We rent sprue take-out robots to injection moulding shops, and the grippers come back worn, knocked and full of plastic dust. We need a small two-jaw pneumatic gripper for the robot's arm, which holds the sprue as the mould opens and drops it outside.

1. Grip: 40 N at 6 bar, at the middle of the gripping faces, on sprues 3 to 9 mm thick. It must also work on supplies from 2.5 to 8 bar.
2. Payload: 0.6 kg of sprue and runners at 6 bar.
3. Opening: at least 28 mm between the tips. It closes within 0.05 s of air reaching it.
4. The robot has one valve and one air line per gripper. Air on grips; air off opens and releases.
5. Size at any point of the stroke, without the air fitting: at most 110 mm long, 42 mm wide and 20 mm thick. Mass at most 80 g.
6. It fits our three mounts: a 14 mm split clamp 20 mm deep, an M12 x 1 nut behind that clamp, or a flat bracket with two M5 screws 14 mm apart.
7. Air comes through 4 mm tube and an M5 fitting, at the rear end or on the front as the arm requires.
8. Sprues arrive at up to 80 °C. Plastic dust is everywhere.
9. One pick every 10 seconds, day and night, with 5 million cycles between overhauls.
10. Our fitters change jaws and seals with hand tools in 15 minutes. No cover or screw head stands out to snag, and no screw may shake loose into a mould.
11. We take 1,000 a year, at no more than 90 euros each.
12. The maker will be a general precision workshop with presses, welding, printing, spark erosion, lathes and machining centres. Foundries, moulders, spring makers, platers and stockists supply the rest.

**Design reasoning**

**What the sprue and the valve ask**

At 6 bar each jaw must press with 40 N. With a friction coefficient of 0.3, two jaws then hold 2 x 0.3 x 40 = 24 N, four times the weight of 0.6 kg. Strength is set by 8 bar. The single air line means that something stored must open the jaws, and whatever opens them also subtracts from the grip.

**Swinging jaws, because sliding ones are too wide**

Parallel jaws would grip more evenly. For a 28 mm opening, though, each piston must travel 14 mm. Two pistons 7.6 mm long, just enough for a seal and a guide, then need 2 x (7.6 + 14) = 43 mm, over the 42 mm allowed. They also need guideways that dust can reach.

I hang each jaw on a pin instead. The pins stand 16 mm apart, 32 mm above the block's underside. A swing of 25 degrees opens the last teeth to 31.8 mm with only 7.5 mm of piston travel. The price is that the jaws stand in a V on anything thick.

**Two pistons across the block**

One piston along the shank could spread the tails with a 45 degree wedge, but its thrust is shared. A 15 mm bore gives 177 mm² x 0.6 MPa = 106 N, so 53 N per tail. Restoring 106 N each takes a 21 mm bore, which doesn't fit in a 20 mm thickness, or a finer wedge with 15 mm of stroke and more friction.

Two opposed pistons in one cross bore give each tail the full 106 N, or 141 N at 8 bar. A 15 mm bore in a 19 mm block leaves 2 mm of wall front and back. The air enters between the pistons. They sweep 2 x 177 x 7.5 = 2.7 cm³, little enough for quick closing through a 3 mm passage.

**From 106 N at the tail to 40 N at the teeth**

On a 3 mm sprue the piston pushes 16.0 mm below the pin, and the middle of the teeth is 25.9 mm above it. I allow 6.4 N of seal drag. The spring pushes back with 43 N at 6.7 mm. The grip is (99.6 x 16.0 - 43 x 6.7) / 25.9 = 50 N, and friction at pin and tail, with a coefficient of 0.1, takes about 4 N. That leaves 46 N. A 14 mm bore in an 18 mm block would push with only 92 N and leave 39 N, just short.

The tail bears on the flat piston crown through a pad of 4 mm radius, so it adds no side thrust except friction. It does push 0.5 to 1.6 mm off the axis, which tilts the piston against the bore. The pad serves up to 12 degrees per jaw, which is a 12 mm sprue. Beyond that the tail's smaller round end takes over.

The tail is 3.0 mm thick at its weakest. At 8 bar, 141 N x 9 mm there gives about 109 MPa. 7075-T6 aluminium yields near 500 MPa and resists dents at the teeth better than 6061. Fatigue over 5 million cycles, with the anodising, is still to be worked out.

Each jaw turns on a 3 mm hardened dowel held in both cheeks. At 8 bar, on a 9 mm sprue at the middle of the teeth, it carries piston, spring and grip together: 141 + 38 + 84 = 263 N, or 19 MPa in double shear, 11 MPa in the jaw's bore and about 22 MPa in the rear cheek, which holds the shorter end. The 8 mm jaw runs in an 8.2 mm slot, so the cheeks take side knocks.

**One spring opens both jaws**

Torsion springs on the pins would need about 300 N mm each, so wire of about 1.5 mm, and three coils would take 4.5 mm from the 8 mm jaw. A single compression spring between the jaws, above the pins, fits in pockets in the jaws themselves. It is music wire of 0.9 mm, 6 mm across, with 15.5 active coils, 33 mm free and 3.25 N/mm. It works between 24.6 mm (27 N) and 19.2 mm (45 N), and goes solid at 17.5 x 0.9 = 15.8 mm.

Wide open it still returns each piston with 27 x 5.5 / 18.2 = 8.2 N against the 6.4 N of drag. A stronger spring would help here but cost grip.

Its ends rock on a ridge in each jaw. A spring 6.5 times as long as its mean diameter would buckle on such ends, so a loose acetal rod runs inside it.

**Stops for jaws that nothing links**

A 24 mm long web lies over the cylinder, in the floor of the slot. When vented, the root of each tail lands on its own end of the web, so both jaws open equally. Closing ends when the tips meet, with the heels about 0.1 mm above the web. If a sprue sits off centre, one jaw goes about 1.5 degrees further before its heel lands. That stop also keeps the piston seal's lip inside the full bore.

A jaw that shuts alone at 8 bar, with the other still wide open, lays (141 x 15.1 - 37 x 6.8) / 4.3 = 437 N on the web. A strip of it 4 mm long, built in at the slot's sides, then sees 437 x 8.2 / 24 / 1.5 = 100 MPa in the middle, where it is 1.5 mm thick. At the sides the moment is twice as large, but the bore's curve leaves 2.7 mm there, so the stress is 437 x 8.2 / 12 / 4.9 = 61 MPa. 6061-T6 yields near 275 MPa. Off-centre sprues can repeat this load at every pick, and fatigue, with a limit near 97 MPa before anodising, must be worked out before release.

**Getting a seal past the slot**

The tails enter the bore where the slot cuts into it, beyond 12 mm from the middle. A soft lip of 15.4 mm would catch on those edges during assembly. Each mouth therefore has a cone to 15.6 mm, the top of the bore is relieved by 0.4 mm along the slot, and a ramp leads the lip under the web.

**A thousand sets from bar**

A casting die of, say, 20,000 euros over three years adds about 7 euros each, and bore, slot and threads would still need machining. Against a 90 euro price, I machine all but the spring and the catalogue pieces from stock:

- Body: 6061-T6 flat bar, sawn, shank turned, block milled, cylinder fine bored, hard anodised. In steel it alone would weigh about 126 g.
- Jaws: milled from flat bar and hard anodised. The two are identical, so one programme and one spare serve both sides.
- Pistons: turned from acetal rod in one chucking, also identical.
- Cover: milled from 6061-T6 and anodised. The guide is cut from ground rod.

Dowels, nitrile U-cups, the O-ring, the cover screw, both kinds of port plug and a round air fitting are bought. The spring is coiled, ground, peened and preset.

**Air at either end**

An M5 port in the shank's end leads up to the cylinder, and a second on the front meets the same passage. Both start from a flat face. With air at the rear, a flat-headed plug closes the front port on its own O-ring. With air in front, a headless M5 plug from the box, sealed on its thread, sinks into the rear port. Neither that plug nor the air fitting is in the model yet. There are no cables, and the only hose is the customer's tube.

**Going together and coming apart**

Seals go onto the pistons, and one piston enters from each side. The first jaw and its pin follow, then spring and guide, then the second jaw, which compresses the spring while its pin goes in. One flush cover closes both pin holes. The port plug goes in last.

For service, the cover comes off with a 1.5 mm key, and 2 mm holes at the back let a punch drive the pins out.

**Against the brief**

- Grip of 40 N: to be tested. The estimate is 46 N at 3 mm and about 53 N at 9 mm, before any drag from the tilted pistons. At the very tip a 3 mm sprue gets only about 33 N.
- 2.5 to 8 bar: to be tested. It closes at 2.5 bar, but with about 11 N on a 3 mm sprue, too little for the full payload, and a full sprue may fall. The instructions therefore limit the payload to 0.15 kg from 2.5 bar, 0.2 kg from 3 bar, 0.3 kg from 4 bar and 0.45 kg from 5 bar, with 0.6 kg only from 6 bar. A 9 mm sprue pulled straight out of the V is the worst case. Gripped with 14, 20, 31 and 42 N at those four pressures, it resists 2 x 0.149 times as much, or 4.2, 6.0, 9.2 and 12.5 N, at least 2.8 times the weight allowed.
- Payload 0.6 kg: to be tested, as it rests on the grip and on an assumed friction. Pulled straight out of the V, the factor is 4.1 at 3 mm and 2.7 at 9 mm. The robot's acceleration comes on top and must be asked of the buyer; 1.7 g uses up the 2.7.
- Opening: met, 31.8 mm against 28 mm. Closing time: to be tested; I expect 0.02 s.
- Release on air off: to be tested, as the spring has only 1.8 N over seal drag, before friction at pins and pistons. If it sticks, the seals need less drag.
- Size: met, 99.3 x 38 x 19 mm at the worst points of the stroke, against 110 x 42 x 20 mm.
- Mass: met by estimate. Body 43 g, jaws 15 g and the rest 10 g make 68 g; I carry 70 g of the 80 g allowed.
- Mounts: met for the bracket, with M5 holes 14 mm apart. The clamp's edge must be broken by 0.4 mm to clear the fillet at the shank's root, which the buyer has yet to confirm. For the nut it still misses: clamp and shank are both 20 mm, so the shank must be shortened to let the nut press on the clamp.
- Air ports: met at the rear, and in front with the round M5 fitting for the 4 mm tube that is to come with each gripper, at a small extra cost. The front takes only round fittings up to 8 mm or a 7 mm hexagon, so it still misses for an 8 mm hexagon: the recess must grow past 9.2 mm, or the buyer agree to round fittings.
- 80 °C: to be tested. Acetal and nitrile stand about 100 °C, but warm piston crowns creep sooner. At 8 bar the pad presses on them with about 70 MPa, near acetal's cold yield; creep must be worked out, or a metal facing added. Dust: to be tested, since the slot is open.
- 5 million cycles: to be tested. The spring reaches about 1,015 MPa in shear, so it depends on peening. Wear of the piston crowns is the other doubt.
- Service in 15 minutes: to be tested. Flush outside: met at nominal size for the cover, its screw and the plug in front; their tolerances must run inward. In the rear port that plug's head would stand out 1.5 mm, so a headless M5 plug for it is to come with each gripper, sunk in and sealed on its thread. Patches lock the screw and both plugs; shaking is to be tested.
- 90 euros: not costed. Machining without dies, identical jaws and pistons, and bought pins and seals serve it.

One more point stays open. Because the jaws are not linked, a side load can push a held sprue off centre by half its thickness plus 0.5 mm, so 2 mm on a 3 mm sprue and 5 mm on a 9 mm one. The buyer must say whether his drop-off allows that; if not, the jaws need a link.

design.py (build123d, millimetres) builds the pieces and their assembly, and ends with product, the parts list, where each made piece names the folder of its shop programs. Its other words: bodies: what moves as one, the first standing still; joints: a tree, each at 0 in the pose drawn; after: joints that move first; stops: copies that meet at the end of a range; followers: pushed along until they touch; springs: their two ends; order: each copy with the way it comes from, and how far; show: about six seconds of the product at work; stands: false if it is held, hung or bolted down; mounted: what a wall, door or bench holds; part_of: the larger machine; carries: the load of its use; yearly: how many are made in a year; spec: the ratings, loads, sizes and flows of such a product; drives: what moves each axis; tools: tool points with their payload.

FILE: design.py
"""Pneumatic sprue gripper, size 14, with diamond-tooth jaws.

Air between two opposed pistons pushes the jaws' tails apart and shuts the tips; a spring opens them.
"""
from math import asin, atan2, cos, degrees, hypot, pi, radians, sin, tan

from build123d import *


# Ratings
GRIP_N = 40
OPENING = 31.8  # between the last teeth of the two jaws, wide open
WORK_BAR, MOST_BAR = 6, 8
SHUT_SECONDS = 0.02
PAYLOAD_KG = 0.6

# Threads and edges
M5, M5_CORE, M5_PITCH, M5_MOUTH = 5, 4.2, 0.8, 5.5
DRILL_POINT, SINK_ANGLE = 140, 90
EDGE_BREAK = 0.3

# Block; heights count from its underside
BODY_W, BODY_T, BODY_H = 30, 19, 46
BODY_CHAMFER = 1.8
TAPER_Z, TAPER_ANGLE, TAPER_R, TOP_R = 31, 22, 1, 5
STEP_Z, CHEEKS_T = 38.4, 14
SLOT_W = 8.2
FLOOR_Z, WEB_W = 25.5, 24  # web over the cylinder, which stops the jaws both ways
BORE_D, BORE_Z = 15, 16.5
BORE_LEAD, LEAD_L = 0.3, 1.1  # lead-in for the seal at each mouth
WINDOW_LEAD, WINDOW_R, WINDOW_ANGLE = 0.4, 4, 30  # relief where the slot opens the bore: depth, run-out, half span

# Shank, for a 14 mm split clamp or an M12 x 1 nut
SHANK_D, SHANK_L = 14, 20
SHANK_ROOT_R = 0.4
THREAD_D, THREAD_PITCH, THREAD_L, THREAD_CHAMFER = 12, 1, 8.5, 0.7
RELIEF_D, RELIEF_L = 10.6, 1.5
STEM_L = SHANK_L + RELIEF_L + THREAD_L

# Two M5 mounting holes and two M5 air ports
MOUNT_PITCH, MOUNT_Z = 14, 4.5
PORT_Z, RECESS_D = 6.5, 8.3  # the recess takes the plug, or an M5 fitting with a round body up to 8 or a 7 mm hexagon
PORT_MOUTH = 5.2  # both ports are tapped from a flat face, on which the plug or a fitting's gasket seals
PORT_TAP, PORT_DRILL = 7.8, 10
INLET_TAP, INLET_DRILL = 8, 14
PASSAGE_D, PASSAGE_DRILL = 3, 39.5

# Pivots: hardened dowels, m6 in H7
PIVOT_X, PIVOT_Z = 8, 32
PIN_D, PIN_L, PIN_CHAMFER = 3, 14, 0.3
PIN_REAM, PIN_DRILL, PIN_DRILL_D = 16, 16.6, 2.8  # two depths from the front, and the drill
KNOCK_OUT_D = 2  # lets a punch drive each pin out from the back

# Cover, a right-angled triangle with two of its corners over the pins
COVER_R, COVER_GAP, COVER_CHAMFER = 2.1, 0.2, 0.15
COVER_T = 1.5
SCREW_Z, SINK_D = 30.5, 5.3
SCREW_D, SCREW_PITCH, SCREW_L, SCREW_CLEAR = 2.5, 0.45, 4, 2.7
SCREW_HEAD_D, SCREW_KEY, SCREW_KEY_DEPTH, SCREW_KEY_CONE = 4.7, 1.5, 1.1, 1.4

# Port plug
PLUG_D, PLUG_KEY, PLUG_KEY_DEPTH, PLUG_KEY_MOUTH, PLUG_CHAMFER = 8, 2.5, 2, 3, 0.15
PLUG_HEAD, PLUG_L = 1.5, 5
RING_GROOVE_D, RING_GROOVE_DEPTH = 7, 0.8  # under the head, for an O-ring 5 x 1
RING_BORE, RING_CORD = 5, 1

# Jaw, about its pin and with its toothed face upright: x outward, z toward the tip
JAW_T, JAW_CHAMFER = 8, 0.6
GRIP_X, BACK_X = -7.4, 10.4
TIP_Z, TIP_W, TIP_R = 36.7, 3, 1
KNEE_Z, KNEE_R = -5.3, 5
TAIL_Z, TAIL_R = -17.8, 1.7
PAD_R, PAD_ANGLE = 4, 12  # the tail's curved pad bears on the piston's flat crown over the angles that grip
TAIL_LEAN = 3  # above the pad the tail leans away from the crown's rim
ROOT_R = 2.2  # between tail and hub
HEEL_X, HEEL_TOP_Z = -5.2, -1.8  # cut back so that the heels clear each other
STOP_ANGLE = -2.5  # the tips meet first; the heel stops a jaw that follows an off-centre sprue
JAW_BORE = 3.05  # runs on the dowel
JAW_HOLES = [(-4.6, 29.3, 3), (-3.7, 23.7, 4), (-2.7, 16.7, 5)]  # x, z, diameter
HOLE_CHAMFER = 0.5
GROOVE_PITCH, GROOVE_DEPTH, GROOVE_FLOOR, GROOVE_ANGLE = 1.6, 0.5, 0.4, 45
GROOVES, FIRST_GROOVE_Z = 12, 15.7
JAW_ANGLE = 15

# Return spring: a guide keeps it straight, and its ground ends rock on a ridge in each jaw
SPRING_D, SPRING_WIRE, SPRING_COILS, SPRING_FREE = 6, 0.9, 15.5, 33
RIDGE_X, RIDGE_Z, POCKET_D = 1.7, 6.8, 6.4  # from the jaw's pin, and the pocket's width
GUIDE_D, GUIDE_L, GUIDE_CHAMFER = 4, 18.5, 0.5

# Piston, from its back
PISTON_D, PISTON_L, PISTON_CHAMFER = 14.8, 7.6, 0.3
BOSS_D, BOSS_L, LAND_L = 6, 0.4, 1.2
GLAND_D, GLAND_W = 11, 2.2  # for a U-cup 15 x 11 x 2
CUP_W, CUP_BASE, CUP_LIP, CUP_FLARE, CUP_RELIEF = 2, 0.9, 0.5, 0.2, 0.1  # lips as moulded

# Worked out
TOP_W = BODY_W - 2 * (BODY_H - TAPER_Z) * tan(radians(TAPER_ANGLE))
COVER_CORNERS = [(-PIVOT_X, PIVOT_Z), (0, PIVOT_Z - PIVOT_X), (PIVOT_X, PIVOT_Z)]
HEEL_Z = FLOOR_Z - PIVOT_Z
TAIL_END = Vector(BACK_X - TAIL_R, TAIL_Z + TAIL_R)  # centre of the round end
PAD_X = TAIL_END.X + (PAD_R - TAIL_R) * cos(radians(PAD_ANGLE))
PAD_Z = TAIL_END.Y + (PAD_R - TAIL_R) * sin(radians(PAD_ANGLE))
GROOVE_STEP = GROOVE_PITCH / sin(radians(GROOVE_ANGLE))
LAST_TOOTH_Z = TIP_Z - JAW_CHAMFER
SHUT_ANGLE, OPEN_ANGLE = (degrees(atan2(-GRIP_X, LAST_TOOTH_Z) + asin((gap / 2 - PIVOT_X) / hypot(GRIP_X, LAST_TOOTH_Z)))
                          for gap in (0, OPENING))
FAN_ANGLE, POCKET_DEPTH = round(OPEN_ANGLE), RIDGE_X - GRIP_X
POCKET_MOUTH = POCKET_DEPTH * tan(radians(FAN_ANGLE)) + POCKET_D / 2 * (1 / cos(radians(FAN_ANGLE)) - 1)  # between centres
MID_TEETH_Z = (FIRST_GROOVE_Z + LAST_TOOTH_Z) / 2
WINDOW_ARC_R = BORE_D / 2 + WINDOW_LEAD - WINDOW_R
LEVER = PIVOT_Z - BORE_Z
PISTON_AREA = pi * BORE_D**2 / 4

FRONT = Plane.XZ.offset(BODY_T / 2)
BACK = Plane((0, BODY_T / 2, 0), x_dir=(-1, 0, 0), z_dir=(0, 1, 0))
UPWARD = (Align.CENTER, Align.CENTER, Align.MIN)
DOWNWARD = (Align.CENTER, Align.CENTER, Align.MAX)


def swung(x, z, angle):
    """Where a point of the jaw lies, from the pin, once the jaw has opened by that angle."""
    a = radians(angle)
    return x * cos(a) + z * sin(a), z * cos(a) - x * sin(a)


def piston_back(angle):
    """How far the piston's back is from the middle while its crown bears on the tail's pad or, further open, its round end."""
    x, z, radius = (PAD_X, PAD_Z, PAD_R) if angle < PAD_ANGLE else (TAIL_END.X, TAIL_END.Y, TAIL_R)
    return PIVOT_X + swung(x, z, angle)[0] - radius - PISTON_L


def point_length(d):
    """Length of a drill's point."""
    return d / 2 / tan(radians(DRILL_POINT / 2))


def drilling(d, depth):
    """The room that a drill leaves below z = 0."""
    with BuildPart() as room:
        with BuildSketch(Plane.XZ):
            Polygon((0, 0), (0, -depth - point_length(d)), (d / 2, -depth), (d / 2, 0), align=None)
        revolve(axis=Axis.Z)
    return room.part


def body_outline():
    """The block seen from the front."""
    with BuildSketch() as outline:
        Polygon((-BODY_W / 2, 0), (BODY_W / 2, 0), (BODY_W / 2, TAPER_Z), (TOP_W / 2, BODY_H),
                (-TOP_W / 2, BODY_H), (-BODY_W / 2, TAPER_Z), align=None)
        fillet(outline.vertices().group_by(Axis.Y)[-1], TOP_R)
        fillet(outline.vertices().group_by(Axis.Y)[1], TAPER_R)
    return outline.sketch


def cover_outline(radius):
    """The cover or its pocket, about the screw."""
    with BuildSketch() as outline:
        Polygon(*[(x, z - SCREW_Z) for x, z in COVER_CORNERS], align=None)
        offset(amount=radius)
    return outline.sketch


def window_outline(radius):
    """The relief at the top of the bore, about the bore's axis with x toward the web; it runs out with that radius."""
    with BuildSketch() as outline:
        with BuildLine():
            rim = CenterArc((0, 0), WINDOW_ARC_R + radius, -WINDOW_ANGLE, 2 * WINDOW_ANGLE)
            left, right = JernArc(rim @ 1, rim % 1, radius, 90), JernArc(rim @ 0, -(rim % 0), radius, -90)
            Line(left @ 1, right @ 1)
        make_face()
    return outline.sketch


def jaw_outline():
    """The jaw seen from the front. Past shut, its heel lies on the web; wide open, the tail's root meets the web's end."""
    a, swing = radians(OPEN_ANGLE + TAIL_LEAN), radians(OPEN_ANGLE - STOP_ANGLE)
    pad_x, pad_z = swung(PAD_X, PAD_Z, -TAIL_LEAN)
    tail_x, stop_x, under_z = pad_x - PAD_R, WEB_W / 2 - PIVOT_X, HEEL_Z + ROOT_R
    root = swung(stop_x, under_z, -OPEN_ANGLE)
    stop_end = swung(tail_x, (stop_x - tail_x * cos(a)) / sin(a), TAIL_LEAN)
    heel = swung(HEEL_X, HEEL_Z, -STOP_ANGLE)
    heel_end = swung((HEEL_Z * cos(swing) - under_z) / sin(swing), HEEL_Z, -STOP_ANGLE)
    knee, tip = (BACK_X, KNEE_Z), (GRIP_X + TIP_W, TIP_Z)
    tail_in, tail_out = swung(tail_x, pad_z, TAIL_LEAN), (BACK_X, TAIL_END.Y)
    pad_end = TAIL_END + (TAIL_END - Vector(PAD_X, PAD_Z)).normalized() * TAIL_R
    with BuildSketch() as outline:
        with BuildLine():
            Polyline(tail_out, knee, tip, (GRIP_X + JAW_CHAMFER, TIP_Z), (GRIP_X, LAST_TOOTH_Z), (GRIP_X, HEEL_TOP_Z),
                     heel, heel_end, root, stop_end, tail_in)
            RadiusArc(tail_in, pad_end, -PAD_R)
            RadiusArc(pad_end, tail_out, -TAIL_R)
        make_face()
        for corner, radius in ((knee, KNEE_R), (tip, TIP_R), (root, ROOT_R), (stop_end, ROOT_R)):
            fillet(outline.vertices().sort_by_distance((*corner, 0))[0], radius)
    return outline.sketch


def spring_seat(angle):
    """The plane through the jaw's ridge that faces the other jaw once both have opened by that angle."""
    way_x, way_z = swung(-1, 0, -angle)
    return Plane((RIDGE_X, 0, RIDGE_Z), x_dir=(0, 1, 0), z_dir=(way_x, 0, way_z))


def spring_length(angle):
    """From ridge to ridge."""
    return 2 * (PIVOT_X + swung(RIDGE_X, RIDGE_Z, angle)[0])


def spring_height(angle):
    """The spring's axis, from the underside of the block."""
    return PIVOT_Z + swung(RIDGE_X, RIDGE_Z, angle)[1]


def make_body():
    outline, pocket, window = body_outline(), cover_outline(COVER_R + COVER_GAP), window_outline(WINDOW_R)
    inlet, passage = drilling(M5_CORE, INLET_DRILL), drilling(PASSAGE_D, PASSAGE_DRILL)
    port, pin_hole = drilling(M5_CORE, PORT_DRILL), drilling(PIN_DRILL_D, PIN_DRILL)
    with BuildPart() as cheeks:
        extrude(Plane.XZ * outline, amount=CHEEKS_T / 2, both=True)
        chamfer(cheeks.faces().filter_by(Axis.Y).edges(), EDGE_BREAK)
        split(bisect_by=Plane.XY.offset(STEP_Z), keep=Keep.TOP)
    with BuildPart() as seal_way:
        extrude(window, amount=-BODY_W / 2)
        extrude(window, amount=2 * LEAD_L, taper=degrees(atan2(WINDOW_LEAD, LEAD_L)))
    with BuildPart() as body:
        # Block, with chamfers on its long edges and under the step
        with BuildSketch() as plan:
            Rectangle(BODY_W, BODY_T)
            chamfer(plan.vertices(), BODY_CHAMFER)
        extrude(amount=STEP_Z)
        chamfer(body.edges().group_by(Axis.Z)[0], EDGE_BREAK)
        with BuildSketch(Plane.YZ):
            with Locations((-BODY_T / 2, STEP_Z), (BODY_T / 2, STEP_Z)):
                RegularPolygon(BODY_CHAMFER, 4)
        extrude(amount=BODY_W, both=True, mode=Mode.SUBTRACT)

        # Tapered top and thin cheeks
        extrude(Plane.XZ * outline, amount=BODY_T, both=True, mode=Mode.INTERSECT)
        add(cheeks.part)

        # Shank, relief and thread
        r, relief_r, thread_r, c = SHANK_D / 2, RELIEF_D / 2, THREAD_D / 2, THREAD_CHAMFER
        thread_top = -SHANK_L - RELIEF_L
        with BuildSketch(Plane.XZ):
            Polygon((0, 0), (0, -STEM_L), (thread_r - c, -STEM_L), (thread_r, c - STEM_L), (thread_r, thread_top - c),
                    (relief_r, thread_top), (relief_r, -SHANK_L), (r - EDGE_BREAK, -SHANK_L),
                    (r, EDGE_BREAK - SHANK_L), (r, 0), align=None)
        revolve(axis=Axis.Z)
        fillet(body.edges().filter_by(GeomType.CIRCLE).sort_by_distance((0, 0, 0))[0], SHANK_ROOT_R)

        # Jaw slot with its lead-in; at both ends it runs down into the cylinder
        with BuildSketch(Plane.XZ):
            with Locations((0, BORE_Z)):
                Rectangle(2 * BODY_W, BODY_H, align=(Align.CENTER, Align.MIN))
                Rectangle(WEB_W, FLOOR_Z - BORE_Z, align=(Align.CENTER, Align.MIN), mode=Mode.SUBTRACT)
        extrude(amount=SLOT_W / 2, both=True, mode=Mode.SUBTRACT)
        with BuildSketch(Plane.YZ):
            with Locations((0, BODY_H)):
                RegularPolygon(SLOT_W / 2 + EDGE_BREAK, 4)
        extrude(amount=BODY_W, both=True, mode=Mode.SUBTRACT)

        # Cylinder, with a lead-in for the seal at each mouth
        half, r = BODY_W / 2, BORE_D / 2
        with BuildSketch(Plane.XY.offset(BORE_Z)):
            Polygon((-half, 0), (half, 0), (half, r + BORE_LEAD), (half - LEAD_L, r), (LEAD_L - half, r),
                    (-half, r + BORE_LEAD), align=None)
        revolve(axis=Axis((0, 0, BORE_Z), (1, 0, 0)), mode=Mode.SUBTRACT)

        # Relief that keeps the seal's lip off the slot's edges, and a ramp that leads it under the web
        with Locations(*[Plane((side * WEB_W / 2, 0, BORE_Z), x_dir=(0, 0, 1), z_dir=(-side, 0, 0)) for side in (-1, 1)]):
            add(seal_way.part, mode=Mode.SUBTRACT)

        # M5 air port in the shank, and the passage to the cylinder
        with Locations(Plane((0, 0, -STEM_L), z_dir=(0, 0, -1))):
            CounterSinkHole(M5 / 2, PORT_MOUTH / 2, INLET_TAP, SINK_ANGLE)
            add(inlet, mode=Mode.SUBTRACT)
            add(passage, mode=Mode.SUBTRACT)

        # M5 air port in the front, in the floor of the plug's recess
        with Locations(FRONT * Pos(0, PORT_Z)):
            Hole(RECESS_D / 2, PLUG_HEAD)
            add(port, mode=Mode.SUBTRACT)
            with Locations((0, 0, -PLUG_HEAD)):
                CounterSinkHole(M5 / 2, PORT_MOUTH / 2, PORT_TAP - PLUG_HEAD, SINK_ANGLE)

        # M5 mounting holes
        with Locations(FRONT, BACK):
            with Locations((-MOUNT_PITCH / 2, MOUNT_Z), (MOUNT_PITCH / 2, MOUNT_Z)):
                CounterSinkHole(M5 / 2, M5_MOUTH / 2, BODY_T / 2, SINK_ANGLE)

        # Cover pocket and its tapped hole
        extrude(FRONT * Pos(0, SCREW_Z) * pocket, amount=-COVER_T, mode=Mode.SUBTRACT)
        chamfer(body.edges(Select.LAST).group_by(Axis.Y)[0], COVER_CHAMFER)
        with Locations(FRONT * Pos(0, SCREW_Z)):
            Hole(SCREW_D / 2, BODY_T / 2)

        # Pin holes, which step down to knock-out holes in the rear cheek
        with Locations(FRONT * Pos(0, PIVOT_Z)):
            with GridLocations(2 * PIVOT_X, 0, 2, 1):
                add(pin_hole, mode=Mode.SUBTRACT)
                Hole(KNOCK_OUT_D / 2, BODY_T)
                with Locations((0, 0, -COVER_T)):
                    CounterSinkHole(PIN_D / 2, PIN_D / 2 + EDGE_BREAK, PIN_REAM - COVER_T, SINK_ANGLE)
    return body.part


def make_jaw():
    outline = jaw_outline()
    with BuildPart() as groove:
        with BuildSketch(Plane.XY):
            floor, mouth = GROOVE_FLOOR / 2, GROOVE_FLOOR / 2 + GROOVE_DEPTH
            Polygon((0, -mouth), (GROOVE_DEPTH, -floor), (GROOVE_DEPTH, floor), (0, mouth), align=None)
        extrude(amount=JAW_T, both=True)
    with BuildPart() as jaw:
        extrude(Plane.XZ * outline, amount=JAW_T / 2, both=True)
        flanks = jaw.faces().filter_by(Axis.Y)
        chamfer(flanks.edges(), JAW_CHAMFER)

        # Three lightening holes and the pivot, chamfered on both flanks
        holes = [(x, z, d, HOLE_CHAMFER) for x, z, d in JAW_HOLES] + [(0, 0, JAW_BORE, EDGE_BREAK)]
        for x, z, d, edge in holes:
            with Locations(*[Plane((x, side * JAW_T / 2, z), z_dir=(0, side, 0)) for side in (-1, 1)]):
                CounterSinkHole(d / 2, d / 2 + edge, JAW_T / 2, SINK_ANGLE)

        # Spring pocket, fanned out over the jaw's swing; the floors of its two bores meet in the ridge
        seats, reach = [spring_seat(angle) for angle in (0, FAN_ANGLE)], 2 * POCKET_DEPTH
        for seat in seats:
            with Locations(seat):
                Cylinder(POCKET_D / 2, reach, align=UPWARD, mode=Mode.SUBTRACT)
        with BuildSketch(Plane.XZ):
            with Locations((RIDGE_X, RIDGE_Z)):
                Polygon((0, 0), (-reach, 0), swung(-reach, 0, -FAN_ANGLE), align=None)
        extrude(amount=POCKET_D / 2, both=True, mode=Mode.SUBTRACT)
        with BuildSketch(Plane.YZ.offset(GRIP_X)):
            with Locations((0, RIDGE_Z - POCKET_MOUTH / 2)):
                SlotCenterToCenter(POCKET_MOUTH, POCKET_D + 2 * EDGE_BREAK, rotation=90)
        extrude(amount=3 * EDGE_BREAK, taper=SINK_ANGLE / 2, mode=Mode.SUBTRACT)

        # Diamond teeth: two sets of grooves that cross on the middle of the face
        for slant in (-GROOVE_ANGLE, GROOVE_ANGLE):
            with Locations(*[(GRIP_X, 0, FIRST_GROOVE_Z + k * GROOVE_STEP) for k in range(GROOVES)]):
                add(groove.part, rotation=(slant, 0, 0), mode=Mode.SUBTRACT)
    return jaw.part


def make_piston():
    r, c = PISTON_D / 2, PISTON_CHAMFER
    gland = BOSS_L + LAND_L
    with BuildPart() as piston:
        with BuildSketch(Plane.XZ):
            Polygon((0, 0), (BOSS_D / 2, 0), (BOSS_D / 2 + BOSS_L, BOSS_L), (r - c, BOSS_L), (r, BOSS_L + c),
                    (r, gland), (GLAND_D / 2, gland), (GLAND_D / 2, gland + GLAND_W), (r, gland + GLAND_W),
                    (r, PISTON_L - c), (r - c, PISTON_L), (0, PISTON_L), align=None)
        revolve(axis=Axis.Z)
    return piston.part


def make_piston_seal():  # U-cup with its lips at z = 0, toward the air
    inner, outer = GLAND_D / 2, BORE_D / 2
    lip_in, lip_out, hollow = inner - CUP_FLARE, outer + CUP_FLARE, CUP_W - CUP_BASE
    with BuildPart() as seal:
        with BuildSketch(Plane.XZ):
            Polygon((lip_in, 0), (lip_in + CUP_LIP, 0), (inner + CUP_LIP + CUP_FLARE, hollow),
                    (outer - CUP_LIP - CUP_FLARE, hollow), (lip_out - CUP_LIP, 0), (lip_out, 0),
                    (outer - CUP_RELIEF, CUP_W), (inner + CUP_RELIEF, CUP_W), align=None)
        revolve(axis=Axis.Z)
    return seal.part


def make_cover():
    outline = cover_outline(COVER_R)
    with BuildPart() as cover:
        extrude(outline, amount=-COVER_T)
        chamfer(cover.edges().group_by(Axis.Z)[-1], COVER_CHAMFER)
        chamfer(cover.edges().group_by(Axis.Z)[0], EDGE_BREAK)  # lead-in
        CounterSinkHole(SCREW_CLEAR / 2, SINK_D / 2, COVER_T, SINK_ANGLE)
    return cover.part


def make_return_spring():
    with BuildPart() as spring:
        with BuildSketch():
            Circle(SPRING_D / 2)
            Circle(SPRING_D / 2 - SPRING_WIRE, mode=Mode.SUBTRACT)
        extrude(amount=spring_length(JAW_ANGLE))
    return spring.part


def make_spring_guide():
    with BuildPart() as guide:
        Cylinder(GUIDE_D / 2, GUIDE_L, align=UPWARD)
        chamfer(guide.edges().filter_by(GeomType.CIRCLE), GUIDE_CHAMFER)
    return guide.part


def make_pivot_pin():
    with BuildPart() as pin:
        Cylinder(PIN_D / 2, PIN_L, align=UPWARD)
        chamfer(pin.edges().filter_by(GeomType.CIRCLE), PIN_CHAMFER)
    return pin.part


def make_cover_screw():
    r, head_r, tip = SCREW_D / 2, SCREW_HEAD_D / 2, SCREW_PITCH / 2
    with BuildPart() as screw:
        with BuildSketch(Plane.XZ):
            Polygon((0, 0), (0, -SCREW_L), (r - tip, -SCREW_L), (r, tip - SCREW_L), (r, r - SINK_D / 2),
                    (head_r, head_r - SINK_D / 2), (head_r, 0), align=None)
        revolve(axis=Axis.Z)
        with BuildSketch():
            RegularPolygon(SCREW_KEY / 2, 6, major_radius=False, rotation=30)
        extrude(amount=-SCREW_KEY_DEPTH, mode=Mode.SUBTRACT)
        with Locations((0, 0, -SCREW_KEY_DEPTH)):
            Cone(0, SCREW_KEY_CONE / 2, point_length(SCREW_KEY_CONE), align=DOWNWARD, mode=Mode.SUBTRACT)
    return screw.part


def make_port_plug():
    with BuildPart() as plug:
        Cylinder(PLUG_D / 2, PLUG_HEAD, align=UPWARD)
        chamfer(plug.edges().sort_by(Axis.Z)[-1], PLUG_CHAMFER)
        Cylinder(M5 / 2, PLUG_L, align=DOWNWARD)
        chamfer(plug.edges().sort_by(Axis.Z)[0], M5_PITCH / 2)
        with BuildSketch():
            Circle(RING_GROOVE_D / 2)
            Circle(M5_CORE / 2, mode=Mode.SUBTRACT)
        extrude(amount=RING_GROOVE_DEPTH, mode=Mode.SUBTRACT)
        with BuildSketch(Plane.XY.offset(PLUG_HEAD)):
            RegularPolygon(PLUG_KEY / 2, 6, major_radius=False)
        extrude(amount=-PLUG_KEY_DEPTH, mode=Mode.SUBTRACT)
        with Locations((0, 0, PLUG_HEAD)):
            Cone(0, PLUG_KEY_MOUTH / 2, PLUG_KEY_MOUTH / 2, align=DOWNWARD, mode=Mode.SUBTRACT)
    return plug.part


def make_plug_seal():
    with BuildPart() as ring:
        Torus((RING_BORE + RING_CORD) / 2, RING_CORD / 2)
    return ring.part


if __name__ == "__main__":
    jaw, piston, piston_seal, pivot_pin = make_jaw(), make_piston(), make_piston_seal(), make_pivot_pin()
    block = Location((0, 0, STEM_L))
    front = block * FRONT.location
    sides = [block, block * Rot(0, 0, 180)]  # right, left
    in_bore = Location((piston_back(JAW_ANGLE), 0, BORE_Z), (0, 90, 0))
    between_jaws = block * Location((0, 0, spring_height(JAW_ANGLE)), (0, 90, 0))
    assembly = Compound(children=[
        block * make_body(),  # Body-1
        *[side * Location((PIVOT_X, 0, PIVOT_Z), (0, JAW_ANGLE, 0)) * jaw for side in sides],  # Jaw
        *[side * in_bore * piston for side in sides],  # Piston
        *[side * in_bore * Pos(0, 0, BOSS_L + LAND_L + GLAND_W - CUP_W) * piston_seal for side in sides],  # Piston seal
        *[front * Pos(x, PIVOT_Z, -PIN_REAM) * pivot_pin for x in (PIVOT_X, -PIVOT_X)],  # Pivot pin
        between_jaws * Pos(0, 0, -spring_length(JAW_ANGLE) / 2) * make_return_spring(),  # Return spring-1
        between_jaws * Pos(0, 0, -GUIDE_L / 2) * make_spring_guide(),  # Spring guide-1
        front * Pos(0, SCREW_Z) * make_cover(),  # Cover-1
        front * Pos(0, SCREW_Z) * make_cover_screw(),  # Cover screw-1
        front * Pos(0, PORT_Z, RING_GROOVE_DEPTH / 2 - PLUG_HEAD) * make_plug_seal(),  # Plug seal-1
        front * Pos(0, PORT_Z, -PLUG_HEAD) * make_port_plug(),  # Port plug-1
    ])

SIDES = [("right", 1, 1), ("left", 2, -1)]  # name, copy, sign of x
OTHER = {"right": "left", "left": "right"}
PIVOT_HEIGHT, BORE_HEIGHT = STEM_L + PIVOT_Z, STEM_L + BORE_Z
SWING = [JAW_ANGLE - OPEN_ANGLE, JAW_ANGLE - STOP_ANGLE]  # wide open, heel on the web
HOME, SHUT, END = (piston_back(angle) - piston_back(JAW_ANGLE) for angle in (OPEN_ANGLE, SHUT_ANGLE, STOP_ANGLE))
SPRING_X, SPRING_HEIGHT = spring_length(JAW_ANGLE) / 2, STEM_L + spring_height(JAW_ANGLE)
GRIP_AT = swung(GRIP_X, MID_TEETH_Z, JAW_ANGLE)
THRUST, MOST_THRUST = PISTON_AREA * WORK_BAR / 10, PISTON_AREA * MOST_BAR / 10

product = {
    "name": "Pneumatic sprue gripper, size 14, diamond teeth",
    "yearly": 1000,
    "pieces": {
        "Body": {"folder": "body", "material": "aluminium 6061-T6", "finish": "anodised aluminium"},
        "Jaw": {"folder": "jaw", "material": "aluminium 7075-T6", "finish": "anodised aluminium"},
        "Piston": {"folder": "piston", "material": "acetal (POM)", "finish": "black plastic"},
        "Cover": {"folder": "cover", "material": "aluminium 6061-T6", "finish": "#24386b anodised aluminium"},
        "Return spring": {"folder": "return_spring", "material": "spring steel", "finish": "blackened steel"},
        "Spring guide": {"folder": "spring_guide", "material": "acetal (POM)", "finish": "black plastic"},
        "Pivot pin": {"bought": f"ISO2338 {PIN_D}x{PIN_L}"},
        "Piston seal": {"bought": f"pneumatic U-cup lip seal NBR {BORE_D} x {GLAND_D} x {CUP_W}",
                        "material": "rubber NBR", "finish": "black rubber", "grams": 0.16},
        "Plug seal": {"bought": f"ORING {RING_BORE}x{RING_CORD}", "material": "rubber NBR"},
        "Cover screw": {"bought": f"countersunk hexagon socket screw M{SCREW_D}x{SCREW_L}, small head, A2, with locking patch",
                        "material": "stainless steel 304", "finish": "stainless steel", "grams": 0.2,
                        "threads": [{"male": True, "d": SCREW_D, "pitch": SCREW_PITCH,
                                     "from": [0, 0, (SCREW_D - SINK_D) / 2], "to": [0, 0, -SCREW_L]}]},
        "Port plug": {"bought": f"blanking screw plug M5x{PLUG_L}, flat head with O-ring groove, hexagon socket, with locking patch",
                      "material": "stainless steel 304", "finish": "stainless steel", "grams": 1.1,
                      "threads": [{"male": True, "d": M5, "pitch": M5_PITCH,
                                   "from": [0, 0, 0], "to": [0, 0, -PLUG_L]}]},
    },
    "bodies": {
        "frame": ["Body-1"],
        **{f"{side} jaw": [f"Jaw-{n}"] for side, n, _ in SIDES},
        **{f"{side} piston": [f"Piston-{n}", f"Piston seal-{n}"] for side, n, _ in SIDES},
    },
    "joints": [
        *[{"name": f"{side} jaw", "type": "hinge", "on": "frame", "moves": f"{side} jaw",
           "at": [way * PIVOT_X, 0, PIVOT_HEIGHT], "axis": [0, -way, 0], "range": SWING} for side, _, way in SIDES],
        *[{"name": f"{side} piston", "type": "slide", "on": "frame", "moves": f"{side} piston",
           "at": [way * piston_back(JAW_ANGLE), 0, BORE_HEIGHT], "axis": [way, 0, 0], "range": [HOME, END],
           "after": {f"{OTHER[side]} piston": HOME}} for side, _, way in SIDES],
    ],
    "followers": [{"joint": f"{side} jaw", "between": [f"Jaw-{n}", f"Piston-{n}"], "toward": -1} for side, n, _ in SIDES],
    "stops": [{"joint": f"{side} jaw", "at": end, "between": [f"Jaw-{n}", "Body-1"]} for side, n, _ in SIDES for end in SWING],
    "springs": [{"copy": "Return spring-1",
                 "from": ["left jaw", [-SPRING_X, 0, SPRING_HEIGHT]],
                 "to": ["right jaw", [SPRING_X, 0, SPRING_HEIGHT]]}],
    # Supply: air at 2.5 to 8 bar from the robot's 3/2 valve, into either M5 port; a plug closes the other. No electrics.
    "drives": [{"joint": f"{side} piston", "by": ["Body-1", f"Piston-{n}"], "rated": THRUST, "peak": MOST_THRUST,
                "speed": (SHUT - HOME) / SHUT_SECONDS, "brake": False} for side, n, _ in SIDES],
    # The two jaws hold the payload between them
    "tools": [{"on": "Jaw-1", "at": [PIVOT_X + GRIP_AT[0], 0, PIVOT_HEIGHT + GRIP_AT[1]], "payload_kg": PAYLOAD_KG}],
    "order": [
        {"put": ["Body-1"]},
        {"group": "right piston", "steps": [{"put": ["Piston-1"]}, {"put": ["Piston seal-1"], "from": [-1, 0, 0], "travel": 8}]},
        {"put": ["@right piston"], "from": [1, 0, 0], "travel": 20},
        {"group": "left piston", "steps": [{"put": ["Piston-2"]}, {"put": ["Piston seal-2"], "from": [1, 0, 0], "travel": 8}]},
        {"put": ["@left piston"], "from": [-1, 0, 0], "travel": 20},
        {"put": ["Jaw-1"], "from": [1, 0, 0], "travel": 25},
        {"put": ["Pivot pin-1"], "from": [0, -1, 0], "travel": 20},
        {"put": ["Return spring-1"], "from": [-1, 0, 0], "travel": 25},
        {"put": ["Spring guide-1"], "from": [-1, 0, 0], "travel": 25},
        {"put": ["Jaw-2"], "from": [-1, 0, 0], "travel": 25},
        {"put": ["Pivot pin-2"], "from": [0, -1, 0], "travel": 20},
        {"put": ["Cover-1"], "from": [0, -1, 0], "travel": 10},
        {"put": ["Cover screw-1"], "from": [0, -1, 0], "travel": 10},
        {"group": "plug", "steps": [{"put": ["Port plug-1"]}, {"put": ["Plug seal-1"], "from": [0, 1, 0], "travel": 8}]},
        {"put": ["@plug"], "from": [0, -1, 0], "travel": 10},
    ],
    "show": [{"move": {"right piston": travel, "left piston": travel}, "seconds": seconds}
             for travel, seconds in [(HOME, 1), (SHUT, 1), (SHUT, 0.6)] * 2 + [(0, 0.8)]],
    "carries": [{"on": ["Jaw-1", "Jaw-2"], "newtons": 10 * PAYLOAD_KG}],
    "stands": False,
    "mounted": ["Body-1"],
    "part_of": "end-of-arm tooling of a sprue take-out robot",
    "spec": {
        "size": [33.2, BODY_T, 99.2],
        "grams": 70,
        "mates": [["Body-1", "M12x1"], ["Body-1", "M5"]],
        "work": [{"drive": f"{side} piston", "by": "fluid", "out": f"{side} jaw", "travel": OPEN_ANGLE - STOP_ANGLE,
                  "newtons": GRIP_N * MID_TEETH_Z, "rated": THRUST} for side, _, _ in SIDES],
        "loads": [{"in": "Body-1", "bar": MOST_BAR},
                  *[{"on": f"Jaw-{n}", "newtons": MOST_THRUST * LEVER / MID_TEETH_Z, "way": [way, 0, 0],
                     "at": [way * (PIVOT_X + GRIP_AT[0]), 0, PIVOT_HEIGHT + GRIP_AT[1]]} for _, n, way in SIDES]],
        "flows": [{"of": "air", "bar": MOST_BAR, "in": [0, 0, 1], "out": [0, 0, BORE_HEIGHT - GLAND_D / 2], "bore": 2.5}],
    },
}
